We are a start-up that rents unloading machines to rubber mixing plants, where people still lift bales out of crates by hand.
We need a guarded robot cell that empties crates brought by forklift and puts the bales on the plant's conveyor. The first units must reach users soon; after that we need 12 a year.

1. Crates are 1,465 mm wide, 1,150 deep and 1,100 high, and weigh up to 1,500 kg full. A forklift carries them by pockets in the base.
2. Bales weigh 35 kg, measure 670 × 330 × 180 mm and lie flat. They are packed tight, creased and dusty. A stuck bale takes up to 700 N on top of its weight. Small holes do no harm; grease does.
3. Every bale must come out, down to the crate's floor, at two a minute. Picking must go on while a crate is changed.
4. Each crate has a loose film liner, folded over its rim. It must be held clear of the bales.
5. The driver must hand over a crate without leaving the seat.
6. The cell must fit a floor of 8 × 8 m and 4.2 m of headroom, overhead parts included, and weigh under 5 t empty.
7. The conveyor is up to 800 mm wide and leaves at the middle of the rear.
8. Plants supply 400 V three-phase, 21 kW at most, and air at 6 bar.
9. Guarding must follow ISO 10218-2, ISO 13855 and ISO 13857. Loss of power or air must not drop a bale or any heavy part.
10. It works indoors in rubber dust and talc.
11. We do all repairs ourselves, from our own drawings and catalogue parts. We can't accept a machine that only its maker may open.

The maker has the usual machine builder's shop for sheet, welding, machining, printing and assembly, and suppliers for castings, forgings, mouldings, extrusions, gears, heat treatment, coating, motors and controls.

---

## What a stuck bale and a full crate demand

A bale weighs 35 × 9.81 = 343 N. With 700 N of sticking and a gripper of about 45 kg (441 N), the arm must lift 1,484 N. I rate it for 165 kg, or 1,619 N. A full crate puts 15 kN on its dock.

## One arm between two crates

| Choice | Taken | Weighed against it | Why that loses |
|---|---|---|---|
| Crate places | two | one | picking stops during a change |
| Mover | six-axis arm on a riser | overhead gantry | bale centres spread over 4.9 m, so it needs a runway that long, plus a cross axis to the conveyor |
| Arm | own castings, catalogue motors and reducers | finished robot | closed to our own repairs |
| Grip | two augers | side jaws; suction | no gap between bales; creases and dust leak |
| Gate lift | screws | air cylinders | an emergency stop dumps the air and the gate falls |
| Crate support | rollers | plain skids | 15 kN at friction 0.3 needs 4,500 N; the pusher pulls 2,721 N |
| Driver's release | pull cord | button on the fence | the driver must climb down |

The bay centres lie 1,870 mm either side of the arm. The farthest bale centre is then √(2,444² + 460²) = 2,487 mm from its axis. The arm reaches 312 + 1,075 sin 76° + 1,300 = 2,655 mm to the wrist. The 760 mm riser puts the shoulder near rim height, so that the arm can work over the crate's wall.

## Setting 1.5 t to a datum

Lead-in plates leave 1,474 mm, 9 more than the crate. The driver has 22 mm of play front to back, because the screw heads on the rear liner bar stand about 1 mm in front of the rear stop pads. A crate driven home strikes them first, so they must be countersunk. An 80 mm bore cylinder then draws the crate against two front stops. Two side clamps push with 6,032 N, enough for friction up to 0.40 across the rollers.

Eight rollers, rated at 3 kN, carry 15,000 / 8 = 1,875 N each on a flat base, but 3,750 N if an uneven one touches only four. An end cross tube, 80 × 80 × 4, takes at most 3,750 N at 290 mm from its support: 1.09 kN m over 27,800 mm³ is 39 MPa.

## Gripping what has no free sides

The augers are wound from 15 mm wire, 60 mm across, and enter about 84 mm of the bale's 180. Pulling 1,043 N shears the rubber at 1,043 / (2 × π × 60 × 84) = 0.03 MPa. Two augers also keep the bale from turning. One 38 N m gear motor drives both through 30:70 gears, at 75 rpm. At 35 mm pitch, screwing in takes 1.9 s.

A sprung stripper plate hides the points and pushes the bale off as the augers turn back. It measures 450 × 220, inside the bale's outline. A sealed cover keeps the gears' grease away from the rubber.

## The arm, axis by axis

| Axis | Needed, N m | Reducer, N m | Motor × ratio, N m |
|---|---|---|---|
| J1 | load alone: 165 × 2.655² × 2 rad/s² = 2,326; the arm's own inertia comes on top, to be tested | 4,900 | 30 × 200 = 6,000 |
| J2 | about 8,500, less balancer 22 kN × 0.175 m = 3,850: 4,650 | 4,900 | 30 × 220 = 6,600 |
| J3 | 165 × 9.81 × 1.30 = 2,104, plus about 940 for forearm and wrist | 3,720 | 22 × 200 = 4,400 |
| J4, J5 | gripper and bale held level: about 410 | 1,500; 1,000 | 10 × 131 = 1,310 |
| J6 | bale: 1.63 kg m² × 10 rad/s² = 16 | 500 | 10 × 91 = 910 |

The three wrist motors sit behind the elbow and drive concentric shafts; those of J5 and J6 run on through the forearm. At the wrist, their 39 kg would add 39 × 9.81 × 1.28 = 490 N m to J3 and widen the part that enters the crate.

J1 turns 370°, so a fixed stop can't work; a pin on the turret tips a lever between two pins instead. J1's hollow reducer passes all 14 leads through a 70 mm bore.

With the arm stretched out, the riser's 400 × 400 × 12 column takes J2's peak of 12,250 N m and the balancer's 3,850, or 16.1 kN m, and about 2 kN m more because J2 sits 312 mm off the column's axis. Over 2.27 million mm³ that is 8 MPa, so stiffness governs its size.

## Gate, liner and the driver's cord

Three finger bars rise 80 mm beside the crate's rim, and a fourth comes down with the front gate. The gate hangs on two Tr40 × 7 screws. Their 3.5° lead angle is below the 5.7° friction angle (friction 0.1), so they hold without power; the motor also has a brake. Bellows cover the threads below the nuts; above them the threads are bare while the gate is down, so the nuts need wipers. The cords hang in front of the fence, from masts behind it, with handles 1,590 mm up.

## Eyes, guards and leads

A camera and a flood light over each bay hang from an aluminium portal, so one crate can be viewed while the other is picked. The lens must see 30° toward the rear: 1,140 mm across at 2,010 mm down.

The front fence is only 1,810 mm from J1, within the arm's reach. A safe zone monitor in the bought controller, which isn't in the model yet, must therefore keep the arm 500 mm off the mesh. Light curtains guard both entrances and the outfeed, and the service door is interlocked. The tool's leads are coiled round J4 and J6. Each bay has its own valve island.

## Who makes what, at 12 a year

| Pieces | Material | Process and what it asks |
|---|---|---|
| Docks, posts, riser, columns | S235 | sawn tube, cut and folded plate, welded; rail seats and riser top milled afterwards |
| Cabinets, headers | DC01, 2 mm | laser cut and folded |
| Wear strips, stripper | stainless 304 | laser cut |
| Portal | aluminium 6063-T6 | sawn slotted profile |
| Arm base, turret, lower arm | ductile iron | sand cast: draft, cores, 3 mm of machining stock |
| Elbow, forearm, wrist housing and head | aluminium A356 | the same; lighter beyond J3 |
| Spur gears | 16MnCr5 | hobbed, case-hardened, bores ground |
| Drive shafts | hardened shaft steel | cut to length, key seats milled |
| Augers, spindles | 42CrMo4 | wound or turned, then hardened |
| Gripper plates | aluminium 6061-T6 | sawn bar, bored and drilled |

None of this needs hard tooling. The seven casting patterns are ordered first, since they set the date of the first unit. Reducers, servo motors, balancer, guideways, cylinders, fence and controls are bought.

## Building and mending it

Anchor the riser and build the arm outward from its base. The reducers of J1 to J4 go in before their motors; those of J5 and J6 come last, with the wrist. Level the docks, then fit posts, screws and gates. Portal, masts, fence and cabinets follow, then cables and calibration. A worn auger comes out after one cross pin is driven out. The arm's gear rooms have grease nipples and vents.

## Against the brief

The model doesn't yet have the changes required above and below: it still has 3 kN rollers, raised screw heads at the rear stops, lift nuts without wipers, the 760 mm riser and the short gripper pillars, liner bars without jaws, the conveyor's columns and fence posts 60 mm too far to the right, and an auger motor without a brake.

1. Crate size: met. Load: missed on an uneven base, else met when set down gently, by a truck that can carry 1,500 kg at a load centre of about 0.9 m. Its mast must stay in front of the header, some 330 mm short of the crate. A landing above 1.6 times the crate's weight overloads the rollers. They need a rating of at least 3,750 N times the hardest landing's factor, which must be measured.
2. Stuck bale: 835 N is left for sticking; the augers' hold is to be tested.
3. Every bale: missed for a crate with a shallow base. For a far bottom bale J2 then stands near 75° of its 76°, and the lower arm's underside, about 1,510 mm up, strikes the rail over the liner bars, whose top is at 1,545. A deeper base lifts the bales and may clear it: to be tested. The riser and the gripper's pillars must both grow by 80 mm before release: at the same J2 angle the underside then passes at 1,510 + 80 = 1,590 mm. That adds up to 80 × 9.81 × 0.08 = 63 N m to J5's 410, and J4's main bearing must be worked out again. The wrist reaches 206 mm to one side, against half a bale's 165, so J4 must flip it at some walls. Rate: to be tested. Picking during a change: not shown. The truck breaks its bay's light curtain, which must then bar the arm from that bay, not stop it; that zone must be worked out to ISO 13855.
4. Liner: missed. The bars only rise and fall; without a jaw, film can slip off them. All four bars of a bay need a jaw that grips the film before release; whether it catches a loose fold, and at the rear keeps within the crate's 22 mm of play, must be tested.
5. Driver stays seated: to be tested. The cords hang 1.25 and 1.43 m to the side of the bays' centre lines, so the driver must steer up to them.
6. Space: met, 7.0 × 6.8 m and 3.65 m high, without the controller's cabinet. That must weigh under 0.7 t; a rear corner, outside the fence and beside the outfeed, has about 2 × 2 m free for it. The raised arm could strike the portal, so the zone monitor must limit its height. Mass: met by estimate, 4.3 t.
7. Conveyor: met for width, with 952 mm between the curtains and 870 between the column feet, but missed for place: the gap's middle lies 60 mm to the right of the arm's axis. There an 800 mm conveyor has 35 mm to spare at each foot; on the axis its legs could meet the left column's foot. Both columns and the fence posts beside them must move 60 mm to the left before release, with rear panels to suit. The outfeed curtain still needs blanking for the conveyor and muting for passing bales.
8. Supply: 400 V and 6 bar met. Motor ratings add up to 18.5 (arm) + 2.2 (gates) + 0.75 (augers) = 21.5 kW, so the controls must cap the total draw at 21 kW: to be tested.
9. Guarding: 500 mm from the mesh meets ISO 13857 through its slots (120) and over its top (400), but not under it: legs fit the 150 mm gap there, so near the floor the zone monitor must keep the arm 1,100 mm off. Stopping distances are to be tested. Arm and gate have brakes. The auger drive has none, so its hold on a bale after a power loss is to be tested. Before release it needs a motor with a spring-applied brake, for which the longer pillars leave room. The light liner bars sink 80 mm when air is lost.
10. Dust: seals and bellows to be tested in service.
11. Own repair: met for the mechanics. The controller's supplier must let the buyer open and program it.
12. Volume: 12 a year suits these processes. First units: date to be confirmed by the foundry.

Three more weak spots. J2's reducer has only 5% in hand at full reach, on an estimated load. This must be worked out from the parts' masses before release; above 4,900 N m, J2 needs a stronger balancer. J4's main bearing may see 5,300 of its 5,700 N m, an estimate to be tested. The forearm's long tube may shrink as it freezes, so the first casting gets an X-ray.

design.py (build123d, millimetres) builds the pieces and their assembly, and ends with product, the parts list, where each made piece names the folder of its shop programs. Part 1 of 7:

FILE: design.py
"""Twin-bay robot cell for rubber bales: a six-axis arm on a riser between two crate docks, under a camera portal."""
import contextlib
import functools
import math
from bisect import bisect
from collections import namedtuple
from itertools import accumulate

from build123d import *
from build123d.topology import SkipClean


# ---------------------------------------------------------------- standards
PITCH = {3: 0.5, 4: 0.7, 5: 0.8, 6: 1, 8: 1.25, 10: 1.5, 12: 1.75, 16: 2, 20: 2.5, 22: 1.5, 36: 2}  # ISO 261
CLEARANCE = {3: 3.4, 4: 4.5, 5: 5.5, 6: 6.6, 8: 9, 10: 11, 12: 13.5, 16: 17.5, 20: 22}  # ISO 273, medium
CAP_HEAD = {3: (5.5, 2.5), 4: (7, 3), 5: (8.5, 4), 6: (10, 5), 8: (13, 6), 10: (16, 8), 12: (18, 10), 16: (24, 14), 20: (30, 17)}  # ISO 4762: head, key
BUTTON_HEAD = {4: (7.6, 2.2, 2.5), 6: (10.5, 3.3, 4), 8: (14, 4.4, 5)}  # ISO 7380: head, height, key
HEX_HEAD = {8: (13, 5.3), 10: (16, 6.4), 12: (18, 7.5), 16: (24, 10), 20: (30, 12.5)}  # ISO 4017: flats, height
DRILL_POINT, LEAD_IN, PLAY, PRESS, STOCK = 0.3, 0.6, 0.06, 0.03, 3
Key = namedtuple("Key", "w h sunk hub length")
KEYS = {15: Key(5, 5, 3, 2.3, 14), 22: Key(6, 6, 3.5, 2.8, 50), 30: Key(8, 7, 4, 3.3, 18), 35: Key(10, 8, 5, 3.3, 50),
        50: Key(14, 9, 5.5, 3.8, 18), 130: Key(32, 18, 11, 7.4, 22)}  # DIN 6885-1, by the shaft
TUBE_KEYS = {30: Key(8, 5, 3.1, 2, 18), 50: Key(14, 6, 4, 2.1, 36)}  # DIN 6885-3, low form
GREASE_PORT, LARGE_WASHER, LOOSE_HOLE = (8, 1, 10), (6.4, 18, 1.6), 11  # M8x1, 10 deep; ISO 7093 M6, over a hole with 2.5 to spare all round
END_WASHER, VENT_Z, HEAD_ROOM, GROMMET_HOLE = (10.5, 40, 5), 60, 3, 12
RING_FIT, HOUSING_FIT = 0.012, 0.02  # a bearing bore on ground bar; N7 housings
PANEL_HOLE = 22.5  # IEC 60947-5-1
EDGE_BREAK = 0.2  # ISO 13715, on cut edges that a hand meets

# ---------------------------------------------------------------- camera portal, of 40 series slot 8 profile
CELL, SLOT, LIP, SLOT_ROOM, SLOT_FLOOR, SLOT_DEPTH, CORE_BORE = 40, 8.2, 4.5, 20, 11, 12.2, 6.8
PROFILE, BEAM_H = 80, 120
PORTAL_W, PORTAL_H, PORTAL_Y = 6050, 3650, (200, 690)
UPRIGHT_X = (PORTAL_W - PROFILE) / 2
BEAM_L, BEAM_Z = PORTAL_W - 2 * PROFILE, PORTAL_H - BEAM_H
CROSS_L = PORTAL_Y[1] - PORTAL_Y[0] - PROFILE
CAMERA_X = 1760
CROSS_X, TIE_Z = (540, 930, CAMERA_X, 2130), (210, 2460, BEAM_Z + PROFILE / 2)
BRACE_LEG, BRACE_SCREW, BRACE_GRIP = 880, 40, 15
OUTRIGGER_L = 270
BRACKET, BRACKET_W, BRACKET_HOLE, FLANGE_T = 70, 38, 45, 6
CORNER_W, CORNER_H, CORNER_ALONG, CORNER_DOWN = 210, 280, (110, 180), (150, 200, 250)
BAR_LIGHT_L, BAR_LIGHT_X, CAMERA_Y, FLOOD_Y = 600, (-1345, 0, 1345), 320, 510

# ---------------------------------------------------------------- bay entrance; x counts from the bay's middle
BAY_X = 1870
POST, POST_X, TUBE_WALL, PLATE_T = 100, 945, 4, 12
FOOT_W, FOOT_D, FOOT_T, FOOT_HOLES = 240, 200, 20, (190, 150)
GUSSET_W, GUSSET_H, GUSSET_T = 55, 150, 8
POST_TOP = 1861
CAP_W, CAP_D, CAP_HOLES = 130, 190, (80, 150)
TOP_BEAM_H, TOP_BEAM_Z = 70, POST_TOP + 2 * PLATE_T
HEADER_Z = TOP_BEAM_Z + TOP_BEAM_H
HEADER_L, HEADER_H, HEADER_D, HEADER_FOOT, HEADER_SCREW_X, HEADER_SCREW_Y = 1790, 210, 100, 42, (-750, -250, 250, 750), 26
FRAME, SILL_Z = 80, 225
GUARD = [(985, -130), (985, -170), (920, -170), (795, -5)]
GUARD_Z, GUARD_H, GUARD_RIBS, WALL_T, RIB_T = 405, 1010, 4, 3, 4
LEAD_IN_PLATES, LEAD_T, LEAD_TAIL = ((455, 340), (798, 522)), 8, 50  # lower edge, height; they stand 2 proud of the wear strips
LEAD_RIB_W, LEAD_RIB_Z = 64, (480, 815)

# ---------------------------------------------------------------- lifting gate
LIFT_RAIL_L, RAIL_W, RAIL_H, RAIL_PITCH, RAIL_SINK, PAD_W, PAD_T = 600, 23, 22, 60, 9, 40, 15  # profile rail 25
CARRIAGE_L, CARRIAGE_W, CARRIAGE_H, CARRIAGE_HOLES = 84, 48, 40, 35
OVERRUN = 8
CARRIAGE_Z = POST_TOP - OVERRUN - CARRIAGE_L / 2
JACK_X, JACK_Y, JACK_Z, JACK, JACK_HOLES = 865, 195, 260, 110, 80
STUB_L, COUPLING_D, COUPLING_HUB, COUPLING_GAP, LIFT_KEY = 35, 55, 30, 18, KEYS[30]._replace(length=25)
LIFT_BOX_W, SHELF_GUSSET_X, STEADY_W, STEADY_HOLES = 130, 15, 90, 64
LIFT_MOTOR_X = JACK_X + (JACK + LIFT_BOX_W) / 2 + 2 * STUB_L + COUPLING_GAP
LIMIT, LIMIT_HOLES, LIMIT_X, LIMIT_EARLY = (40, 12, 26), 28, 33, 24  # the switches see the carriage from 3 away, 24 before each hard stop
LIMIT_Z = (POST_TOP - LIFT_RAIL_L + LIMIT_EARLY, POST_TOP - LIMIT_EARLY)
SCREW_D, SCREW_LEAD, JOURNAL_D = 40, 7, 20  # Tr40x7, DIN 103
NUT_D, NUT_FLANGE, NUT_FLANGE_T, NUT_L, NUT_CIRCLE = 63, 95, 16, 76, 80
GATE_Z, GATE_Y = 1880, POST + PLATE_T + CARRIAGE_H
GATE_BEAM = (40, 60, 1620)
GATE_BAR_Z, END_PLATE_W = 1815, 56
BELLOWS_D, BELLOWS_FOLDS, CUFF_D, CUFF_L = 80, 62, 54, 15
LIFT_SHAFT_L = 2 * (JACK_X - STUB_L - COUPLING_GAP) - JACK

# ---------------------------------------------------------------- crate dock, for a 1465 x 1150 crate
DOCK_HALF, DOCK_FRONT, DOCK_REAR, DOCK_Z = 870, 260, 1560, 250
DOCK_L = DOCK_REAR - DOCK_FRONT
STRINGER_L, STRINGER_X = (DOCK_L - 3 * FRAME) / 2, (285, 385)
LEVEL_Y, LEVEL_PAD, LEVEL_H, LEVEL_LUG, LEVEL_NUT_H = (430, 1390), 60, 185, 75, 8
DOCK_BRACE, DOCK_BRACE_Y, DOCK_BRACE_HOLES, DOCK_BRACE_SLOT = (160, 120, 245), (600, 1220), (110, 90), 8
TRACK_X, TRACK_W, TRACK_Z, CHEEK_T = 540, 230, 345, 6
ROLLER_D, ROLLER_Y, DECK_Y = 50, (295, 365, 435, 1375, 1445, 1515), (475, 1335)
AXLE_D, AXLE_END = 20, (14, 14)
GUIDE_X, GUIDE_Y, GUIDE_TOP, GUIDE_T, GUIDE_NOTCH = 745, (120, 1490), 850, 6, (360, 455)
BULKHEAD_Y = (470, 1080)
STRIP_W, STRIP_T, STRIP_L, STRIP_Z, STRIP_SCREWS = 50, 6, 1310, (496, 648, 800), (-555, -185, 185, 555)
STRIP_Y = LEAD_TAIL + STRIP_L / 2
STOP_Z, WEAR_PAD, WEAR_PAD_X, WEAR_PAD_HOLES = 510, (310, 320), 560, (260, 260)
WINDOW, WINDOW_Y, WINDOW_Z = (180, 96), (330, 1220), 572
CLAMP_PAD, CLAMP_PIN, CLAMP_PIN_Y = (160, 80, 60), (16, 160), 62
SENSOR_GUARD, SENSOR_GUARD_X, SENSOR_UP, SENSOR_GUARD_SCREWS, DATUM_HEEL = (118, 44, 135), 716, 114, (45, 110), 22
LEDGE_Z, LEDGE_W, LEDGE_LIP = 1075, 84, 45
CORNER_WING, CORNER_STUB, CORNER_DROP, CORNER_INSET, CORNER_LEG, CORNER_SCREWS = 300, 45, 50, 10, 40, (26, (70, 320))
PUSHER_L, PUSHER_Y, PUSHER_H, PUSHER_T = 780, (1370, 1545), 135, 10
PUSHER_Z = DOCK_Z + PLATE_T + CARRIAGE_H
PUSHER_RIB_X, PUSHER_PAD, PUSHER_PAD_X, PUSHER_PAD_HOLES = (-200, -70, 70, 200), (150, 60), 315, 100
PUSHER_RAIL_L, PUSHER_RAIL_Y, PUSHER_CARRIAGE_Y, PUSHER_CYLINDER = 300, 1390, 1450, (1258, 245)

# ---------------------------------------------------------------- liner fingers
FINGER_INSET, FINGER_SIDE_Y = 43, 840  # guide rods from the wall's outside; middle of the side bars
BAR_L, BAR_H, BAR_FOOT, BAR_T, BAR_FACE = 1120, 95, 54, 4, 30
FINGER, FINGER_X, FINGER_UP, FINGER_SCREWS = (130, 115), (-495, -165, 165, 495), 58, (70, 13)
ROD_D, ROD_X, ROD_L, ROD_NUT_H = 20, 450, 395, 6
LEDGE_BAR = (1000, 60)
BLOCK_W, BLOCK_D, GUIDE_BLOCK_H, TOP_BLOCK_H, BLOCK_SCREWS = 70, 40, 90, 75, 48
RIM_Z = LEDGE_Z + ROD_L + TOP_BLOCK_H - CELL / 2
FINGER_X_SIDE, FINGER_Y_REAR = DOCK_HALF + WALL_T - FINGER_INSET, DOCK_REAR + WALL_T - FINGER_INSET
SIDE_RIM_L, REAR_RIM_L = FINGER_Y_REAR + BLOCK_D / 2 - (FINGER_SIDE_Y - BAR_L / 2), 2 * (FINGER_X_SIDE + BLOCK_D / 2 + CELL)
Air = namedtuple("Air", "bore stroke width length cap holes m collar rod out thread pitch thread_l")  # ISO 15552
AIR_PRESSURE = 0.6  # MPa
DOCK_AIR = Air(80, 100, 94, 228, 43, 72, 10, 45, 25, 46, 20, 1.5, 40)
FINGER_AIR = Air(40, 80, 54, 185, 33, 38, 6, 35, 16, 30, 12, 1.25, 24)
PUSHER_LUG, PUSHER_LUG_HOLES = (70, 30), 44
PUSHER_LUG_Y = PUSHER_CYLINDER[0] + DOCK_AIR.out + DOCK_AIR.stroke + PUSHER_LUG[1] / 2

# ---------------------------------------------------------------- guards, masts and cabinets
FENCE_H, FENCE_POST, FENCE_GAP, FENCE_BOTTOM = 2200, 50, 15, 150
MESH_FRAME, MESH_WIRE, MESH_PITCH, MESH_RAIL = 20, 4, (24, 100), 1020  # slots of 20, ISO 13857
PANEL_WIDTHS = (1000, 640, 380, 240, 2000)
FENCE_Y, SIDE_FENCE_X, SIDE_FENCE_Y = -1145, (-3480, 3340), 40
CLIP_Z, CLIP_H, JUNCTION_Z = (385, 2120), 30, 2045
CLIP_STEP, CLIP_SCREWS = CLIP_H / 2 + 1, (FENCE_POST + MESH_FRAME) / 2 + FENCE_GAP
TAB, TAB_Z, TIE_X = (225, 70), 1680, (-432, -240, -120, 120, 216, 288, 432)
GUARD_LOCK = (40, 110, 40)
COLUMN, COLUMN_H, COLUMN_X, COLUMN_Y, COLUMN_TO_FENCE = 80, 2180, 675, -1010, 200
TALL_COLUMN_H, TALL_COLUMN_AT = 2610, (700, -195)
COLUMN_FOOT, COLUMN_HOLES, COLUMN_GLAND_Z = 210, 160, 220
CURTAIN_L, CURTAIN_Z, CURTAIN_PLUG = 1500, 1035, -700  # lowest beam under 300, ISO 13855
MAST_X, MAST_Y, MAST_FOOT, MAST_FOOT_HOLES, MAST_POST_H, MAST_GUSSET = 316, -915, 340, 280, 1880, (120, 520)
MAST_D, MAST_WALL, MAST_BEND, MAST_Z, MAST_REACH, MAST_SWING, MAST_SOCKET = 60, 3, 250, 3320, 1350, (-5, 12.5), 100
MAST_RISE = MAST_Z - MAST_POST_H + MAST_SOCKET
STAY_D, STAY_RISE, STAY_ANGLE, MAST_TIE_Z = 50, 950, 38, 1825
HANDLE_Z, HANDLE_L, HOOK_Z, HOOK_ENDS, SPIGOT_D, SPIGOT_L = 1590, 85, 2585, (-70, 51), 53.4, 40
TRAY_W, TRAY_D, TRAY_H, TRAY_L, TRAY_PITCH, TRAY_SLOTS = 150, 50, 1010, 1280, 100, 70
TRAY_CLAMP, TRAY_CLAMP_Z, TRAY_BOSS = (100, 70), (325, 965), (40, 20, 80)
BOX_T, DOOR_D = 2, 22
ANCHOR_GRIP = {60: BOX_T, 70: FLANGE_T, 80: 14, 100: PLATE_T, 120: FOOT_T, 160: FOOT_T}  # length, what it holds down
MESH_Y = FENCE_Y - FENCE_POST / 2 + (MESH_FRAME - MESH_WIRE) / 2
TRAY_Y = MESH_Y + MESH_WIRE + TRAY_BOSS[1]
DESK, DESK_Z, DESK_STRAP_Z = (500, 550, 136), 1465, (-165, 235)
VALVE_BOX, VALVE_BOX_Z, VALVE_STRAP_Z = (680, 400, 166), 705, (-105, 95)
STRAP_HOLES, HINGE_INSET, HINGE_HOLE, HINGE_BACKING = 432, 80, 10, (40, 14)
SCREEN, SCREEN_GLASS, SCREEN_CUT, SCREEN_HOLES, SCREEN_UP = (385, 320), (320, 245), (340, 275), (364, 298), 24
BUTTON_X, BUTTON_DOWN, GLASS_ROOM = (-141, -80, -19, 42, 103, 164), 190, 1.5
DESK_LOCKS, VALVE_LOCK = [(-202, 205), (-202, -205)], (-122, 0)
CAM_REACH, CAM_T, KEEPER, MULLION_W, DOOR_LIP_W, HINGE_PIN_UP, DOOR_OPEN = 38, 3, (25, 40), 50, 24, 5, 160
CAM_Z = -DOOR_D - BOX_T - WALL_T - 0.5
EARTH_AT = ((-30, -200), (120, -245))  # in the case and in the door
DESK_GLAND_X, VALVE_PORT_UP = (100, 140, 180), (95, -55)
TRAY_GLAND_X, MAIN_SWITCH_X = range(-144, 49, 2 * MESH_PITCH[0]), -205
SUPPLY_AT, SAFETY_AT, TERMINALS_AT, FUSES_AT, INVERTERS_AT = (-144, -65), (-144, 135), (0, -65), (120, -65), ((24, 135), (120, 135))
REGULATOR_AT, DUMP_VALVES_AT, DEVICE_HOLES, BACK_GROMMET_UP = (-120, -5), (96, -5), 48, 170
FIELD_BOX, FIELD_BOX_Z, FIELD_BOX_HOLES, ISLAND, ISLAND_Z = (280, 140, 90), 640, 298, (200, 80, 60), 930

# ---------------------------------------------------------------- arm: x forward, y to its left, z up from the riser
ARM_Y, RISER_H = 665, 760
RISER_FOOT, RISER_TOP, RISER_TOP_T, RISER_TUBE, RISER_GUSSET = 900, 750, 30, 400, (220, 500)
TOP_GUSSET, TOP_GUSSET_AT, RISER_SEAT, BASE_DOWEL = (160, 200), 170, 2, (20, 50)
J2_X, J2_Z, LOWER_ARM, J4_Z, FOREARM, FLANGE_X = 312, 670, 1075, 225, 1280, 215
J2_POSE, J3_POSE, J5_POSE = -35, 35, 90
J1_RANGE, J2_RANGE, J3_RANGE, J4_RANGE, J5_RANGE, J6_RANGE = (-185, 185), (-60, 76), (-90, 84), (-360, 360), (-125, 125), (-360, 360)  # J3 counts from the lower arm: 310 in all from the horizontal
Reducer = namedtuple("Reducer", "d pilot case_h out out_h bore case_m case_n case_circle out_m out_circles groups in_group step start")
J1_REDUCER = Reducer(520, 450, 60, 420, 136, 130, 12, 24, 490, 16, (370, 300), 3, 3, 12, 0)
J2_REDUCER = Reducer(325, 275, 50, 255, 116, 60, 12, 24, 300, 16, (200,), 3, 5, 18, 0)
J3_REDUCER = Reducer(295, 245, 46, 230, 90, 60, 12, 16, 270, 16, (175,), 3, 4, 22, 0)
J4_REDUCER = Reducer(280, 236, 40, 220, 90, 70, 10, 16, 258, 12, (190,), 3, 4, 24, 0)
J5_REDUCER = Reducer(208, 172, 30, 165, 64, 50, 8, 12, 190, 12, (140,), 2, 4, 19, 90)
J6_REDUCER = Reducer(160, 125, 25, 120, 50, 30, 8, 12, 143, 10, (103,), 2, 3, 60, 15)
PILOT, MOTOR_WEB = 6, 45
MOTOR_BOSS_D, MOTOR_BOSS_SUNK = 36, 9  # in the grease rooms of J2 and J3, behind the motors' threads
Motor = namedtuple("Motor", "side length flange pilot circle m shaft rotor")
BIG_MOTOR = Motor(174, 230, 18, 114.3, 200, 12, 35, 104)
ELBOW_MOTOR = Motor(174, 165, 18, 114.3, 200, 12, 35, 104)
WRIST_MOTOR = Motor(130, 185, 12, 110, 145, 8, 22, 76)
MOTOR_SHAFT_L, MOTOR_SPIGOT, MOTOR_SHOULDER, ENCODER_D, ENCODER_H, ENCODER_HOLES = 70, 3, (28, 18), 124, 45, 108
BASE_H, BASE_FOOT, BASE_FOOT_T, BASE_PADS, BASE_PAD_D = 230, 700, 38, 530, 150
BASE_HOLES = [(sx * a, sy * b) for a, b in ((300, 230), (230, 300)) for sx in (-1, 1) for sy in (-1, 1)]
BASE_DOWELS = [(s * BASE_PADS / 2, -s * BASE_PADS / 2) for s in (-1, 1)]
DIAMOND_D, DIAMOND_LAND, DIAMOND_W = 19.88, 3, 12  # the second of them
PORT_X, PORT_Z, PORT, PORT_HOLES, SOCKET_Y, SOCKET_UP = -330, 115, (220, 130), (196, 106), (-50, 0, 50), 21
MOTOR_SOCKET, MOTOR_SOCKET_CUT, MOTOR_SOCKET_HOLES = (140, 43, 29), (112, 35), (130, 32)  # heavy-duty connector, size 24 B
J1_STOP_TURN, J1_STOP_R, J1_STOP_Z, STOP_PIN, STOP_PIN_SUNK, STRIKER_SUNK = 30, 292, 85, (25, 70), 38, 32
STOP_LEVER, STOP_LEVER_T, STOP_LEVER_LEAN = ((0, 30), (110, 38), (250, 18)), 25, 15  # height and radius at its pivot, belly and tip
LEVER_WASHER, LEVER_FLOAT = (25, 42, 3), 2  # the lever's plate is left as rolled, 1 over or under
Stop = namedtuple("Stop", "turn half r y0 y1")
J2_STOP, J3_STOP, BUFFER_D, BUFFER_H = Stop(218, 25, 234, -140, -80), Stop(0, 30, 158, -130, -92), 40, 20  # posts that the lower arm's buffers meet
TURRET_Z, TURRET_DECK, TURRET_TOP, TURRET_R, GEAR_ROOM = BASE_H + J1_REDUCER.out_h - PILOT, 400, 440, 260, (250, 402)
CHEEK_Y, CHEEK_R = (70, 160), 178
CHEEK_ROWS = [(380, -15, 180, 76, 154), (450, 5, 285, 76, 154), (520, 45, 385, 76, 154), (590, 100, 450, 78, 152), (670, 150, 470, 80, 150)]
CHEEK_FEED = 80  # the core stays back from the cheek's front wall, which feeds the J2 ring as it freezes
BALANCER_X, BALANCER_ARM, BALANCER_Y, BALANCER_D, BALANCER_EYE, BALANCER_PIN = -330, 175, -TURRET_R, 170, 60, 50
BALANCER_M, HORN_ROWS = 36, [(BALANCER_Y - STOCK, 32, 32), (-215, 32, 46), (-192, 33, 64), (-176, 33, 80)]  # the lower arm's horn: level and half axes
LUG_Y, LUG_LOBE = (-168, -118), (-215, -130, 80)
LUG_ROWS = [(z, x0, x1, *LUG_Y) for z, x0, x1 in ((380, -275, -140), (460, -295, -165), (560, -338, -225), (670, -368, -292))]
HUB_R, HUB_Y, HUB_POCKET = 210, (-180, CHEEK_Y[0] - J2_REDUCER.out_h + PILOT), 118
ELBOW_Y, ELBOW_R, ELBOW_POCKET = (-6, 225), 158, 142
EAR_R, EAR_Y, EAR_POCKET = 140, (-200, ELBOW_Y[0] - J3_REDUCER.out_h + PILOT), 106
HUB_WEB, ARM_WALL, ARM_PARTING, COVER_RIM = 25, 12, -125, 19
ARM_ROWS = [(80, -172, 172, -172, -50), (180, -160, 160, -174, -46), (340, -128, 128, -176, 45), (520, -110, 110, -168, 125),
            (740, -101, 101, -160, 148), (900, -98, 98, -186, 146), (1010, -98, 98, -192, 130)]
WRIST_MOTORS = ((-96, 0), (96, 0), (0, 96))  # J4, J5, J6: across and up from the forearm's axis
WRIST_MOTOR_TURN = (135, 45, 135)
GEAR_CASE_X, GEAR_CASE_R, GEAR_CASE_BELLY, GEAR_CASE_WALL, GEAR_FLOOR_X, MOTOR_PLATE_T = (-235, -125), 84, 20, 21, -150, 15
GEAR_CASE_HOLES = [(s * y, z) for y, z in ((35, -88), (149, -52), (136, 65), (64, 137)) for s in (-1, 1)]
GEAR_CASE_DOWELS, CASE_PIN, DOWEL_L, DOWEL_PLAY = ((-65, -82), (100, 100)), 8, 24, 0.1
HARNESS_TUBE, HARNESS_FLANGE, HARNESS_TRACK, HARNESS_EDGE, HARNESS_SCREWS, J1_SEAL, ROOF_T = (76, 70, 208), (110, 8), (50, 58), 1, 96, (80, 100, 10), 14
HOSE_PAD, HOSE_GUIDE_X, HOSE_GUIDE_Z, HOSE_GUIDE_Y, HOSE_Y, HOSE_D = (-170, 412), -70, 70, (-300, 80), -250, 48
HOLDER_FOOT, CABLE_EYE, COIL_R, COIL_TURNS = 16, 18, 122, 3  # the tool's leads are coiled round J4 and J6: one turn tighter they still clear the arm
NOSE_X = 230
FOREARM_X, WRIST_FLANGE_R, WRIST_CIRCLE, WRIST_SCREWS, ARM_FLANGE_T = (NOSE_X + J4_REDUCER.out_h - PILOT, 950), 95, 165, 12, 20
CROSS_SHAFT_X = (-260, -160)  # J5, J6, from the wrist's centre
WRIST_CHEEK_Y, WRIST_FLOOR_Y, WRIST_CHEEK_R, WRIST_RIM = (114, 199), 145, (112, 91, 69), 16
WRIST_COVER_HOLES = [(104, 0), (-321, 0), *((x, s * z) for x, z in ((88, 55), (46, 93), (-11, 103), (-69, 96), (-126, 88), (-184, 80), (-240, 67), (-295, 50)) for s in (-1, 1))]
HEAD_Y, TOOL_FLANGE_T = WRIST_CHEEK_Y[0] - J5_REDUCER.out_h + PILOT, 32
HEAD_X = FLANGE_X - TOOL_FLANGE_T + PILOT - J6_REDUCER.out_h
TOOL_FLANGE_D, TOOL_CIRCLE, TOOL_PILOT, TOOL_PIN = 160, 125, 80, 10  # ISO 9409-1-125-6-M10
MODULE, GEAR_W, PINION_W, GEAR_GAP, BACKLASH, END_PLAY = 2, 20, 14, 3, 0.16, 0.2
J1_TEETH, J1_GEAR_W, J1_GEAR_PRESS = (30, 120), 25, 0.07
J1_MOTOR_X = -MODULE * sum(J1_TEETH) / 2
REAR_TEETH, WRIST_TEETH = (22, 74), (30, 70, 90)  # the long shafts turn at 1170 rpm at most, under half their whirling speed
MITRE_MODULE, MITRE_TEETH, MITRE_TOE, MITRE_BACK, MITRE_KEY = 2.5, 25, 24, 45, 11
SHAFT_D, INNER_SHAFT_D, ROLL_TUBE_D = 30, 15, 50
BEARING, ROLL_BEARING, NEEDLE, SMALL_NEEDLE = (30, 72, 19), (50, 80, 16), (30, 37, 16), (15, 21, 16)  # 6306, 6010, HK 3016, HK 1516
NEEDLE_SUNK, NOSE_BOSS_D, NOSE_BOSS_X = 22, 40, CROSS_SHAFT_X[1] - SMALL_NEEDLE[2]
BEARING_SEAT = BEARING[1] - HOUSING_FIT
SNAP_D, SNAP_T, SNAP_UNDER = 78.6, 1.7, 3.28  # ISO 464 ring of the 6306 NR
RETAINER_D, RETAINER_T, RETAINER_SCREWS = 102, 4, 89
CIRCLIP_GROOVE, CIRCLIP_T, CIRCLIP_BACK, CIRCLIP_LUG, CIRCLIP_GAP, CIRCLIP_HOLE = (28.6, 1.6), 1.5, 3.5, (4, 5), 4.2, 2  # DIN 471 30 x 1.5
BEND_BEARING_SUNK = 10  # in the forearm: this bearing holds the J5 tube both ways, toward the wrist by its snap ring and a circlip
BEND_WEB, BEND_WEB_BORE = (60, 82), 33  # from the forearm's end: a needle bearing in this web keeps the J5 tube from tilting under its mitre gear
SPACER_D, SPACERS, PINION_SPACER, PINION_WASHER = 40, (5, 16, 54, 8), (32, 20), (8.4, 30, 3)
NEEDLE_THRUST, BALL_THRUST = (30, 47, 7.5), (15, 28, 9)  # AXK 3047 between two LS 3047; 51102
GASKET_T, GASKET_SHUT = 1.5, 1.2
WRIST_MOTOR_X = GEAR_CASE_X[0] - MOTOR_PLATE_T
REAR_GEAR_X = [WRIST_MOTOR_X + MOTOR_SHOULDER[1] + x for x in (PINION_W + GEAR_W + 2 * GEAR_GAP, PINION_W + GEAR_GAP, 0)]  # J4, J5, J6
ROLL_TUBE_L = NOSE_X + 50 - REAR_GEAR_X[0]
BEND_TUBE_L, INNER_SHAFT_L = FOREARM + CROSS_SHAFT_X[0] - MITRE_TOE - REAR_GEAR_X[1], FOREARM + CROSS_SHAFT_X[1] - WRIST_MOTOR_X + 2
CIRCLIP_Z = MITRE_BACK - MITRE_TOE + SPACERS[1] + BEARING[2]
CROSS_BEARING_Y = (MITRE_BACK + SPACERS[0], MITRE_BACK + SPACERS[0] + BEARING[2] + SPACERS[2])
HEAD_BEARING_X, HEAD_LAND = MITRE_BACK + SPACERS[0], 3  # carries the J6 reducer's input just behind its mitre gear; its seat is this much longer at each end
RETAINER_SUNK = WRIST_FLOOR_Y - CROSS_BEARING_Y[1] - BEARING[2] + SNAP_UNDER
WRIST_GEAR_Y = [CROSS_BEARING_Y[1] + BEARING[2] + SPACERS[0] + k * (GEAR_W + NEEDLE_THRUST[2]) for k in (0, 1)]
SHORT_SHAFT_L, CROSS_SHAFT_L = (y + GEAR_W - MITRE_TOE for y in WRIST_GEAR_Y)

# ---------------------------------------------------------------- gripper: z out of the tool flange
GRIP_L, GRIP_W, GRIP_TOP_T, GRIP_BED_T, BALE_SENSOR_Y = 450, 160, 20, 40, 58
PILLAR_D, PILLAR_L, PILLARS = 25, 150, (390, 110)
GRIP_BED_Z = GRIP_TOP_T + PILLAR_L
AUGER_X, SPINDLE_L, AUGER_WIRE, AUGER_PITCH, AUGER_TURNS, AUGER_START, AUGER_POINT = 100, 100, 15, 35, 4, 9, 55
SPINDLE_SUNK, SPINDLE_SEAL, SHANK_L, SHANK_SPIGOT, SHANK_PIN, SHANK_PIN_AT = 0.5, (40, 52, 7), 50, (20, 26), 8, 12
COLLAR_Z = 2 * BEARING[2] + SPACERS[3] + GEAR_W - SPINDLE_SUNK
GEAR_COVER, GEAR_COVER_ROOM, GEAR_COVER_HOLES, GEAR_COVER_DOWELS, CENTRING_RING = (358, 35), 25, (336, 116), (300, -70), (60, 14)
STRIPPER_Z, STRIPPER_T, STRIPPER_TRAVEL, STRIPPER_ROD_X, STRIPPER_ROD_D = 422, 8, 90, 195, 16
AUGER_MOTOR, AUGER_MOTOR_HOLES, SPRING_D, SPRING_WIRE = (80, 135), 62, 28, 2.5

# ---------------------------------------------------------------- materials and finishes
STEEL, SHEET, STAINLESS, SHAFTING, GEAR_STEEL = "mild steel S235", "steel DC01", "stainless steel 304", "hardened shaft steel", "case-hardening steel 16MnCr5"
AUGER_STEEL = "alloy steel 42CrMo4"
EXTRUSION, ALLOY, IRON, CAST_ALLOY, ACETAL = "aluminium 6063-T6", "aluminium 6061-T6", "ductile iron", "aluminium A356", "acetal (POM)"
WHITE, GREY, YELLOW, ARM_YELLOW, BLACK = "#e4e3dd paint", "#c6cbcd paint", "#f2c618 paint", "#e8cc10 paint", "#1b1b1d paint"
ZINC, ANODISED, BRIGHT, WORN = "zinc steel", "anodised aluminium", "steel", "stainless steel"
X, Y, Z = Vector(1, 0, 0), Vector(0, 1, 0), Vector(0, 0, 1)
SIDES = (-1, 1)
CUT = Mode.SUBTRACT

# ================================================================ the parts list
PIECES, NOTED = {}, []


def piece(name, **entry):
    """Enters a piece in the parts list; its function keeps the stock, holes and seats that it is built from."""
    def enter(build):
        @functools.cache
        @functools.wraps(build)
        def make():
            NOTED.clear()
            part = build()
            make.features = list(NOTED)
            threads = [{"male": f["kind"] == "stud", "d": f["tap"], "pitch": f["pitch"], "from": list(f["at"]), "to": list(f["at"] + f["into"] * f["tap_depth"])}
                       for f in NOTED if f.get("tap")]
            if threads:
                entry["threads"] = threads
            return part
        make.name, PIECES[name] = name, entry
        return make
    return enter


def made(name, material, finish, **more):
    return piece(name, folder=name.lower().replace(" ", "_"), material=material, finish=finish, **more)


def bought(name, article, material, finish, kg=None, **more):
    return piece(name, bought=article, material=material, finish=finish, **({"grams": round(kg * 1000)} if kg else {}), **more)


def note(kind, **sizes):
    NOTED.append({"kind": kind, **sizes})


# ================================================================ patterns and sketches
def polar(radius, degrees):
    return radius * math.cos(math.radians(degrees)), radius * math.sin(math.radians(degrees))


def ring(circle, count, start=0):
    return [polar(circle / 2, start + 360 * k / count) for k in range(count)]


def corners(w, h, at=(0, 0)):
    return [(at[0] + i * w / 2, at[1] + j * h / 2) for i in SIDES for j in SIDES]


def pair(apart, at=(0, 0)):
    return [(at[0] + s * apart / 2, at[1]) for s in SIDES]


def output_holes(r):
    """A cycloidal reducer's output screws stand in groups, over the posts of its carrier."""
    return [polar(c / 2, r.start + 360 * g / r.groups + (k - (r.in_group - 1) / 2) * r.step) for c in r.out_circles for g in range(r.groups) for k in range(r.in_group)]


def face(origin, out, x=None):
    """A work plane; unless told otherwise its x runs along X, or along Y on a face that looks along X."""
    return Plane(origin, x_dir=x or (Y if abs(out.X) > 0.9 else X), z_dir=out)


def top(z):
    return Plane.XY.offset(z)


def outline(points):
    """A closed outline through (x, y) or (x, y, corner radius)."""
    spots, runs = [Vector(p[0], p[1]) for p in points], []
    for k, p in enumerate(points):
        here = spots[k]
        back, on = (spots[k - 1] - here).normalized(), (spots[(k + 1) % len(spots)] - here).normalized()
        if len(p) > 2:
            half = math.radians(back.get_angle(on)) / 2
            runs.append((here + back * (p[2] / math.tan(half)), here + (back + on).normalized() * (p[2] / math.sin(half) - p[2]), here + on * (p[2] / math.tan(half))))
        else:
            runs.append((here,))
    return closed(runs)


def closed(runs):
    """The face inside corners and arcs that straight lines join, looking up."""
    if sum(a[0].cross(b[0]).Z for a, b in zip(runs, runs[1:] + runs[:1])) < -1e-6:
        runs = [run[::-1] for run in runs[::-1]]
    edges = []
    for run, following in zip(runs, runs[1:] + runs[:1]):
        if len(run) == 3:
            edges.append(Edge.make_three_point_arc(*run))
        if (run[-1] - following[0]).length > 1e-6:
            edges.append(Edge.make_line(run[-1], following[0]))
    return Face(Wire(edges))


def oblong(w, h, r=0, at=(0, 0)):
    return outline([(at[0] + i * w / 2, at[1] + j * h / 2, *([r] if r else [])) for i, j in ((-1, -1), (1, -1), (1, 1), (-1, 1))])


def regular(flats, count):
    return outline(ring(flats / math.cos(math.pi / count), count, 180 / count))


def hull(circles):
    """The outline of a belt laid round circles (x, y, r), taken counter-clockwise."""
    ways = [math.degrees(math.atan2(b[1] - a[1], b[0] - a[0]) - math.acos((a[2] - b[2]) / math.dist(a[:2], b[:2]))) for a, b in zip(circles, circles[1:] + circles[:1])]
    return closed([tuple(Vector(x, y) + Vector(*polar(r, ways[k - 1] + f * ((ways[k] - ways[k - 1]) % 360))) for f in (0, 0.5, 1)) for k, (x, y, r) in enumerate(circles)])


def beside(line, t):
    """The line t to the left of a line of straights."""
    spots = [Vector(*p) for p in line]
    lefts = [Z.cross((b - a).normalized()) for a, b in zip(spots, spots[1:])]
    return [tuple(p + (a + b) * (t / (1 + a.dot(b))))[:2] for p, a, b in zip(spots, lefts[:1] + lefts, lefts + lefts[-1:])]


def folded(line, t, r=None):
    """The section of folded sheet: one of its faces runs along the line, the metal lies to the left, bends have the inner radius r."""
    r, spots = r or t, [Vector(*p) for p in line]
    note("sheet", t=t)
    left = [(b - a).cross(c - b).Z > 0 for a, b, c in zip(spots, spots[1:], spots[2:])]
    other = beside(line, t)
    near = [line[0], *((*p, r + t * turn) for p, turn in zip(line[1:], left)), line[-1]]
    far = [other[0], *((*p, r + t * (not turn)) for p, turn in zip(other[1:], left)), other[-1]]
    return outline(near + far[::-1])


def tooth_flank(module, teeth, backlash):
    """(radius, half angle) at the root, the start of the involute, its middle and the tip: 20 degree teeth, ISO 53."""
    pitch = module * teeth / 2
    base, root, tip = pitch * math.cos(math.radians(20)), pitch - 1.25 * module, pitch + module
    involute = lambda r: math.tan(math.acos(min(base / r, 1))) - math.acos(min(base / r, 1))
    low = max(base, root)
    return [(r, math.degrees((math.pi * module / 2 - backlash) / (2 * pitch) + involute(pitch) - involute(r))) for r in (root, low, (low + tip) / 2, tip)]


def toothed(flank, teeth):
    runs = []
    for k in range(teeth):
        rising, falling = ([Vector(*polar(r, 360 * k / teeth + s * a)) for r, a in flank] for s in SIDES)
        runs += [(rising[0],), tuple(rising[1:]), tuple(falling[:0:-1]), (falling[0],)]
    return closed(runs)


def slotted(w, h):
    """The section of 40 series profile: T-slots, a core bore in each cell, and a void between the cells."""
    cells = lambda size: [CELL * (k + 0.5) - size / 2 for k in range(size // CELL)]
    slot = [(SLOT / 2, 0), (SLOT / 2, LIP), (SLOT_ROOM / 2, LIP), (SLOT_ROOM / 2, 7), (SLOT_FLOOR / 2, SLOT_DEPTH)]
    rim, void = [], []
    for k, (along, across) in enumerate([(w, h), (h, w)] * 2):
        turn = lambda u, deep: tuple(Vector(u, deep - across / 2).rotate(Axis.Z, 90 * k))[:2]
        rim.append((*turn(-along / 2, 0), 3))
        void.append(turn(28 - along / 2, 28))
        for c in cells(along):
            rim += [turn(c - u, deep) for u, deep in slot] + [turn(c + u, deep) for u, deep in slot[::-1]]
        for c in cells(along)[1:]:
            void += [turn(c - CELL / 2 + u, deep) for u, deep in ((-7.5, 28), (-7.5, 3), (7.5, 3), (7.5, 28))]
    hollows = [Wire.make_circle(CORE_BORE / 2, Plane((x, y, 0))) for x in cells(w) for y in cells(h)]
    return Face(outline(rim).outer_wire(), hollows + ([outline(void).outer_wire()] if w > CELL else []))


def section(x, y0, y1, z0, z1, mid, fullness):
    """A superelliptic section across X, widest at the height mid, with 2 degrees of draft from there."""
    y, half, edges = (y0 + y1) / 2, (y1 - y0) / 2, []
    for high in (z1 - mid, z0 - mid):
        lean = math.tan(math.radians(2)) * abs(high)
        turns = [k * math.pi / 200 for k in range(201)]
        rise = [0, *(math.sin(t) ** (2 / fullness) for t in turns[1:-1]), 0]
        fine = [(x, y + (half - lean * r) * math.copysign(abs(math.cos(t)) ** (2 / fullness), math.cos(t)), mid + high * r) for t, r in zip(turns, rise)]
        run = [0, *accumulate(math.dist(a, b) for a, b in zip(fine, fine[1:]))]
        spots = [(bisect(run, s := run[-1] * k / 12) - 1, s) for k in range(1, 12)]
        inner = [Vector(fine[i]) + (Vector(fine[i + 1]) - Vector(fine[i])) * ((s - run[i]) / (run[i + 1] - run[i])) for i, s in spots]
        ways = [Vector(0, -lean, way * high).normalized() * (run[-1] / 12) for way in (1, -1)]
        edges.append(Edge.make_spline([Vector(fine[0]), *inner, Vector(fine[-1])], ways, parameters=list(range(13)), scale=False))
    return Wire(edges)


def flowing(rows, mid, wall=0, at=Plane.XY, fullness=4, count=16):
    """A smooth solid along X through rows (x, y0, y1, z0, z1), or with a wall the room inside it. Sections stand at even steps and never overshoot."""
    steps = [b[0] - a[0] for a, b in zip(rows, rows[1:])]
    rates = [[(v - u) / h for u, v in zip(a, b)] for a, b, h in zip(rows, rows[1:], steps)]
    slopes = [rates[0], *([2 * p * q / (p + q) if p * q > 0 else 0 for p, q in zip(a, b)] for a, b in zip(rates, rates[1:])), rates[-1]]
    wires = []
    for i in range(count):
        x = rows[0][0] + i * sum(steps) / (count - 1)
        k = min(bisect([r[0] for r in rows], x), len(steps)) - 1
        t, h = (x - rows[k][0]) / steps[k], steps[k]
        row = [(1 + 2 * t) * (1 - t) ** 2 * a + t * (1 - t) ** 2 * h * p + t * t * (3 - 2 * t) * b + t * t * (t - 1) * h * q
               for a, b, p, q in zip(rows[k], rows[k + 1], slopes[k], slopes[k + 1])]
        wires.append(at * section(x, *(v + s * wall for v, s in zip(row[1:], (1, -1, 1, -1))), mid, fullness))
    return Solid.make_loft(wires)


# ================================================================ features, used inside BuildPart
def pad(sketch, z0, z1, on=Plane.XY, mode=Mode.ADD):
    extrude(on.offset(z0) * sketch, z1 - z0, dir=on.z_dir, mode=mode)


def block(xs, ys, zs, mode=Mode.ADD):
    pad(outline([(xs[0], ys[0]), (xs[1], ys[0]), (xs[1], ys[1]), (xs[0], ys[1])]), min(zs), max(zs), mode=mode)


def rounds(d, z0, z1, at=((0, 0),), on=Plane.XY, mode=Mode.ADD):
    with Locations(on.offset((z0 + z1) / 2)), Locations(*at):
        Cylinder(d / 2, abs(z1 - z0), mode=mode)


def spun(profile, on=Plane.XY, mode=Mode.ADD):
    """Revolves (radius, height) or (radius, height, edge radius) about the plane's normal."""
    revolve(on * (Plane.XZ * outline(profile)), Axis(on.origin, on.z_dir), mode=mode)


def plate(sketch, t):
    note("sheet", t=t)
    pad(sketch, 0, t)


def break_edges(part, only=None):
    """The last feature of a cut sheet or bar: its outside edges are tumbled or, if it is large, brushed at the bench."""
    def stands_out(edge):
        middle = edge.position_at(0.5)
        step = sides[edge][0].normal_at(middle) - sides[edge][-1].normal_at(middle)
        return step.length > 0.5 and not part.is_inside(middle + step * EDGE_BREAK)
    note("edge break", blank=part)
    sides = {}
    for side in part.faces():
        for edge in side.edges():
            sides.setdefault(edge, []).append(side)
    edges = only or part.edges().filter_by(lambda edge: not edge.is_closed)
    chamfer(edges.filter_by(stands_out), EDGE_BREAK)


def break_ends(part):
    """The same for the sawn ends of a tube or profile."""
    note("edge break", blank=part)
    ends = part.faces().filter_by(Axis.Z).group_by(Axis.Z)
    chamfer([edge for edge in (ends[0] + ends[-1]).edges() if not edge.is_closed], EDGE_BREAK)


def box_tube(w, h, wall, length, vent=6):
    """Hollow section to EN 10219 along z, with a vent for welding."""
    note("stock", section={"type": "box", "w": w, "h": h, "wall": wall, "r": 2 * wall}, length=length)
    pad(oblong(w, h, 2 * wall), 0, length)
    pad(oblong(w - 2 * wall, h - 2 * wall, wall), 0, length, mode=CUT)
    holes(face((w / 4, h / 2, VENT_Z), Y), [(0, 0)], vent, wall)


def flat_bar(w, h, length):
    note("stock", section={"type": "rect", "w": w, "h": h}, length=length)
    pad(oblong(w, h), 0, length)


def round_bar(d, length, wall=None):
    note("stock", section={"type": "tube", "d": d, "wall": wall} if wall else {"type": "round", "d": d}, length=length)
    rounds(d, 0, length)
    if wall:
        rounds(d - 2 * wall, 0, length, mode=CUT)


def profile_bar(w, h, length):
    sketch = slotted(w, h)
    note("stock", section=sketch, length=length)
    pad(sketch, 0, length)


def mitres(length, start, end, spare):
    """Cuts a bar to length, spare short of each end; each cut rises toward +x by its angle."""
    note("mitres", span=(spare, spare + length), start=start, end=end)
    split(bisect_by=Plane((0, 0, spare), z_dir=Z.rotate(Axis.Y, -start)), keep=Keep.TOP)
    split(bisect_by=Plane((0, 0, spare + length), z_dir=Z.rotate(Axis.Y, -end)), keep=Keep.BOTTOM)


def sink(on, at, steps, **sizes):
    """Holes into the plane, of the shape (radius, depth)."""
    tool = Solid.revolve(Plane.XZ * outline([(0, -steps[0][1]), *((r, -deep) for r, deep in steps)]), 360, Axis.Z)
    with Locations(on), Locations(*at):
        add(tool, mode=CUT)
    for spot in at:
        note("hole", at=on.from_local_coords(spot), into=-on.z_dir, **sizes)


def holes(on, at, d, depth, blind=False, **more):
    sink(on, at, [(d / 2, 0), (d / 2, depth), (0, depth + blind * DRILL_POINT * d)], d=d, depth=depth, blind=blind, **more)


def screw_holes(on, at, m, depth, tag="", sunk=0, countersunk=False, **more):
    """Clearance holes; sunk is the depth of a counterbore."""
    d = CLEARANCE[m]
    wide = 2.25 * m if countersunk else CAP_HEAD[m][0] + 2 if sunk else 0
    way_in = [] if not sunk else [(wide / 2 + HEAD_ROOM, 0), (wide / 2 + HEAD_ROOM, sunk - 2 * HEAD_ROOM * DRILL_POINT)] if countersunk else [(wide / 2, 0)]
    mouth = [*way_in, (wide / 2, sunk), (d / 2, sunk + countersunk * (wide - d) / 2)] if wide else [(d / 2, 0)]
    sink(on, at, [*mouth, (d / 2, depth), (0, depth)], d=d, depth=depth, blind=False, screw=m, tag=tag, sunk=sunk, wide=wide, countersunk=countersunk, **more)


def tapped(on, at, m, depth, through=False, pitch=None, **more):
    """Threads at their major diameter; blind ones are drilled three pitches deeper."""
    pitch = pitch or PITCH[m]
    core, deep = m - pitch, depth + 3 * pitch
    end = [(0, depth)] if through else [(core / 2, depth), (core / 2, deep), (0, deep + DRILL_POINT * core)]
    sink(on, at, [(m / 2, 0), (m / 2, depth), *end], d=core, depth=depth if through else deep, blind=not through, tap=m, pitch=pitch, tap_depth=depth, **more)


def stud(m, z0, z1, pitch=None):
    rounds(m, z0, z1)
    note("stud", at=Vector(0, 0, z0), into=Z if z1 > z0 else -Z, tap=m, pitch=pitch or PITCH[m], tap_depth=abs(z1 - z0))


def seat(on, d, depth=0, open_to=0, fit=False, at=((0, 0),), over=STOCK):
    """A machined round face or bore, depth under the plane. Within open_to the blank is hollow already."""
    rounds(d, -depth, over + 1, at, on, CUT)
    for spot in at:
        note("seat", at=on.from_local_coords(spot), out=on.z_dir, d=d, depth=depth, open_to=open_to, fit=fit, over=over)


def tooling_holes(on, at, depth):
    """The casting is screwed down through these for milling."""
    holes(on, at, CLEARANCE[6], depth, tooling=True)


def grease_ports(on, at, depth, **more):
    """Ways into a gear room, tapped at their mouths."""
    m, pitch, thread = GREASE_PORT
    core = m - pitch
    below = [(core / 2, thread), (core / 2, depth)] if depth > thread else []
    sink(on, at, [(m / 2, 0), (m / 2, thread), *below, (0, depth)], d=core, depth=depth, blind=False, tap=m, pitch=pitch, tap_depth=thread, in_bore=bool(below), port=True, **more)


def loose_holes(on, at, depth):
    """For M6 screws under large washers, where a part is lined up before it is tightened."""
    holes(on, at, LOOSE_HOLE, depth, screw=6, tag="", sunk=0)


def radial(on, r, degrees, z):
    """The plane that touches a cylinder about the normal of another; its x runs along that normal."""
    return Plane(on.from_local_coords((*polar(r, degrees), z)), on.z_dir, on.from_local_coords(polar(1, degrees)) - on.origin)


def key_shape(key):
    """Round-ended."""
    return hull([(s * (key.length - key.w) / 2, 0, key.w / 2) for s in SIDES]) if key.length > 2 * key.w else oblong(key.length, key.w)


def key_seats(d, heights, key):
    for z in heights:
        pad(key_shape(key), -key.sunk, 1, face((d / 2, 0, z), X, Z), CUT)
        note("key seat", d=d, z=z, key=key)


def fitted_key(d, z, key=None):
    key = key or KEYS[d]
    pad(key_shape(key), -key.sunk, key.h - key.sunk, face((d / 2, 0, z), X, Z))


def keyway(d, z0, z1, key=None):
    key = key or KEYS[d]
    reach = d / 2 + key.hub
    block((0, reach), (-key.w / 2, key.w / 2), (z0, z1), CUT)
    note("keyway", w=key.w, reach=reach, span=(z0, z1))


def snap_ring_seat(on, at):
    """Recess for a bearing's snap ring, and the threads of the retainer that holds it down."""
    seat(on, SNAP_D + 1, SNAP_T, BEARING[1] - 2, at=at, over=0)
    tapped(on, [(x + u, y + v) for x, y in at for u, v in ring(RETAINER_SCREWS, 4, 45)], 4, 10)


def reducer_seat(on, r, open_to):
    """Register and threads for a reducer's case."""
    seat(on, r.pilot, PILOT + 1, open_to, fit=True)
    tapped(on, ring(r.case_circle, r.case_n), r.case_m, 2 * r.case_m + 3)


# ================================================================ standard parts
CAP, BUTTON, SUNK, ANCHOR = "Cap screw", "Button screw", "Countersunk screw", "Floor anchor"
STANDARD = {CAP: "ISO4762", BUTTON: "ISO7380", SUNK: "ISO10642"}


@functools.cache
def screw(kind, m, length):
    """The function of one size of screw."""
    def make_screw():
        with BuildPart() as p:
            shank = [(0, -length), (m / 2 - LEAD_IN, -length), (m / 2, LEAD_IN - length)]
            if kind == CAP:
                head, key = CAP_HEAD[m]
                spun([*shank, (m / 2, 0), (head / 2, 0), (head / 2, 0.9 * m), (0.45 * head, m), (0, m)])
                pad(regular(key, 6), 0.45 * m, m, mode=CUT)
            elif kind == BUTTON:
                head, high, key = BUTTON_HEAD[m]
                spun([*shank, (m / 2, 0), (head / 2, 0), (head / 2, 0.15 * high), (0.4 * head, 0.65 * high), (0.22 * head, high), (0, high)])
                pad(regular(key, 6), 0.4 * high, high, mode=CUT)
            elif kind == SUNK:
                spun([*shank, (m / 2, -0.62 * m), (1.12 * m, 0), (0, 0)])
                pad(regular(BUTTON_HEAD[m][2], 6), -0.44 * m, 0, mode=CUT)
            else:
                flats, high = HEX_HEAD[m]
                spun([(0, -ANCHOR_GRIP[length]), (m / 2, -ANCHOR_GRIP[length]), (m / 2, 0), (m, 0), (m, 2), (0, 2)])  # drawn down to the concrete
                pad(regular(flats, 6), 2, 2 + high)
        return p.part
    name = f"{kind} M{m}x{length}"
    if kind == ANCHOR:
        return bought(name, f"concrete screw anchor {m} x {length}, hexagon flange head", "steel", ZINC)(make_screw)
    return piece(name, bought=f"{STANDARD[kind]} M{m}x{length}")(make_screw)


@bought("Slot nut", "slide-in slot nut for profile 40, slot 8, M8", "steel", ZINC)
def make_slot_nut():
    with BuildPart() as p:
        half = [(3.9, -1), (3.9, -LIP), (9, -LIP), (9, -7), (6, -10.5)]
        pad(outline(half + [(-y, z) for y, z in half[::-1]]), -10, 10, Plane.YZ)
        rounds(8.4, -LIP, 0, mode=CUT)
        tapped(top(-LIP), [(0, 0)], 8, 6, through=True)
    return p.part


def thin_nut(m, high):
    with BuildPart() as p:
        pad(regular(HEX_HEAD[m][0], 6), 0, high)
        rounds(m, 0, high, mode=CUT)
    return p.part

@piece("Rod nut", bought="ISO4035 M12x1.25")
def make_rod_nut():
    return thin_nut(12, ROD_NUT_H)


@piece("Foot lock nut", bought="ISO4035 M16")
def make_foot_lock_nut():
    return thin_nut(16, LEVEL_NUT_H)


@bought("Ring nut", "lock nut M22x1.5 for panel parts", "PA6", "black plastic")
def make_ring_nut():
    with BuildPart() as p:
        pad(regular(27, 6), 0, 6)
        tapped(top(6), [(0, 0)], 22, 6, through=True)
    return p.part


@functools.cache
def parallel_key(key):
    """The function of one size of key; it stands on the floor of its seat."""
    def make_parallel_key():
        with BuildPart() as p:
            pad(key_shape(key), 0, key.h)
        return p.part
    return bought(f"Parallel key {key.w}x{key.h}x{key.length}", f"parallel key DIN 6885 A {key.w} x {key.h} x {key.length}", "steel C45", BRIGHT)(make_parallel_key)


@bought("Large washer", "large washer ISO 7093 M6, 6.4 x 18 x 1.6", "steel", ZINC)
def make_large_washer():
    return sleeve(*LARGE_WASHER)


def port_thread():
    stud(GREASE_PORT[0], 0, -8, GREASE_PORT[1])


@bought("Grease nipple", "grease nipple DIN 71412 A M8x1", "steel", ZINC)
def make_grease_nipple():
    with BuildPart() as p:
        port_thread()
        pad(regular(9, 6), 0, 3)
        spun([(0, 3), (3.2, 3), (2.4, 5.5), (3.25, 7), (2.2, 9.5), (0, 9.5)])
    return p.part


@bought("Relief vent", "relief vent M8x1, opens at 0.2 bar", "brass", "brass")
def make_relief_vent():
    with BuildPart() as p:
        port_thread()
        pad(regular(11, 6), 0, 4)
        rounds(8, 4, 7)
    return p.part


@bought("Screw plug", "taper screw plug DIN906 M8x1, steel, hexagon socket 4", "steel", ZINC)
def make_screw_plug():
    with BuildPart() as p:
        port_thread()
        pad(regular(4, 6), -4, 0, mode=CUT)
    return p.part


def swivel_foot():
    spun([(0, 0), (50, 0), (50, 6), (16, 22), (0, 22)])
    pad(regular(HEX_HEAD[16][0], 6), 22, 36)
    stud(16, 36, LEVEL_H)


@bought("Levelling foot", "levelling foot M16, base 100, 15 kN", "steel", ZINC)
def make_levelling_foot():
    with BuildPart() as p:
        swivel_foot()
    return p.part


@bought("Dock foot", "levelling foot M16, swivel base 100 with bolt-down lug, 15 kN", "steel", ZINC)
def make_dock_foot():
    with BuildPart() as p:
        swivel_foot()
        pad(hull([(0, 0, 24), (LEVEL_LUG, 0, 18)]), 0, PLATE_T)
        screw_holes(top(PLATE_T), [(LEVEL_LUG, 0)], 12, PLATE_T)
    return p.part


# ================================================================ camera portal
@made("Portal upright", EXTRUSION, ANODISED)
def make_portal_upright():
    with BuildPart() as p:
        profile_bar(PROFILE, PROFILE, PORTAL_H)
        break_ends(p.part)
    return p.part


@made("Portal beam", EXTRUSION, ANODISED)
def make_portal_beam():
    with BuildPart() as p:
        profile_bar(PROFILE, BEAM_H, BEAM_L)
    return p.part


@made("Cross profile", EXTRUSION, ANODISED)
def make_cross_profile():
    with BuildPart() as p:
        profile_bar(PROFILE, PROFILE, CROSS_L)
        break_ends(p.part)
    return p.part


@made("Outrigger", EXTRUSION, ANODISED)
def make_outrigger():
    with BuildPart() as p:
        profile_bar(PROFILE, PROFILE, OUTRIGGER_L)
        tapped(top(OUTRIGGER_L), corners(CELL, CELL), 8, 20, through=True)
        break_ends(p.part)
    return p.part


BRACE_L = BRACE_LEG * math.sqrt(2) - PROFILE


@made("Knee brace", EXTRUSION, ANODISED)
def make_knee_brace():
    with BuildPart() as p:
        profile_bar(PROFILE, PROFILE, BRACE_L + 2 * PROFILE)
        mitres(BRACE_L, -45, 45, PROFILE)
        sawn = p.edges().filter_by(Axis.Z, reverse=True)  # brushed at the bench, on the skin and the slots' lips
        fillet(sawn.filter_by(lambda edge: max(abs(edge.center().X), abs(edge.center().Y)) > PROFILE / 2 - LIP + EDGE_BREAK), EDGE_BREAK)
        for s, z in ((1, PROFILE / 2), (-1, BRACE_L + 1.5 * PROFILE)):
            mouth = (PROFILE / 2, 0, z + s * BRACE_SCREW * math.sqrt(2))
            screw_holes(face(mouth, (X + Z * s).normalized(), Y).offset(BRACE_GRIP), pair(CELL), 8, BRACE_SCREW + BRACE_GRIP, sunk=BRACE_SCREW, countersunk=True)
    return p.part


@made("Corner plate", ALLOY, ANODISED)
def make_corner_plate():
    with BuildPart() as p:
        plate(outline([(0, 0, 3), (CORNER_W, 0, 3), (CORNER_W, -BEAM_H, 3), (PROFILE, -BEAM_H, 3), (PROFILE, -CORNER_H, 3), (0, -CORNER_H, 3)]), FLANGE_T)
        in_beam = [(x, -CELL * (k + 0.5)) for x in CORNER_ALONG for k in range(3)]
        in_upright = [(CELL * (k + 0.5), -y) for y in CORNER_DOWN for k in range(2)]
        screw_holes(top(FLANGE_T), in_beam + in_upright, 8, FLANGE_T)
    return p.part


@bought("Angle bracket", "die-cast gusset bracket 70 x 70 for profile 40", "aluminium", "aluminium")
def make_angle_bracket():
    with BuildPart() as p:
        pad(outline([(0, 0), (BRACKET, 0), (BRACKET, FLANGE_T), (FLANGE_T, BRACKET), (0, BRACKET)]), -BRACKET_W / 2, BRACKET_W / 2)
        block((FLANGE_T, BRACKET), (FLANGE_T, BRACKET), (4 - BRACKET_W / 2, BRACKET_W / 2 - 4), CUT)
        screw_holes(face((BRACKET_HOLE, FLANGE_T, 0), Y), [(0, 0)], 8, FLANGE_T, "foot")
        screw_holes(face((FLANGE_T, BRACKET_HOLE, 0), X), [(0, 0)], 8, FLANGE_T)
    return p.part


@bought("Foot bracket", "die-cast foot bracket 80 x 80, M16", "aluminium", "aluminium")
def make_foot_bracket():
    half, low = PROFILE / 2, -PROFILE / 2 - 18
    with BuildPart() as p:
        pad(outline([(low, 0), (half, 0), (half, 12), (-half, PROFILE), (low, PROFILE)]), -half, half, Plane.YZ)
        block((4 - half, half - 4), (-half, half), (FLANGE_T, PROFILE), CUT)
        screw_holes(top(FLANGE_T), corners(CELL, CELL), 8, FLANGE_T)
        tapped(face((0, -half, 50), Y), [(0, 0)], 16, 18, through=True)
    return p.part


@bought("Flood light", "LED flood light 24 V 50 W", "aluminium", "dark grey paint", 1.8)
def make_flood_light():
    with BuildPart() as p:
        pad(oblong(PROFILE, 50, 4), 0, 70)
        pad(oblong(220, 190, 10), 70, 100)
        pad(oblong(180, 150, 4), 96, 100, mode=CUT)
        screw_holes(top(96), pair(CELL), 8, 96, sunk=96 - FLANGE_T)
    return p.part


@bought("Camera", "3D camera, GigE, 24 V 24 W", "aluminium", GREY, 1.2)
def make_camera():
    with BuildPart() as p:
        pad(oblong(90, 140, 10), 0, 65)
        rounds(34, 65, 75, [(0, -45), (0, 45)])
        screw_holes(top(65), pair(CELL), 8, 65, sunk=65 - FLANGE_T)
    return p.part
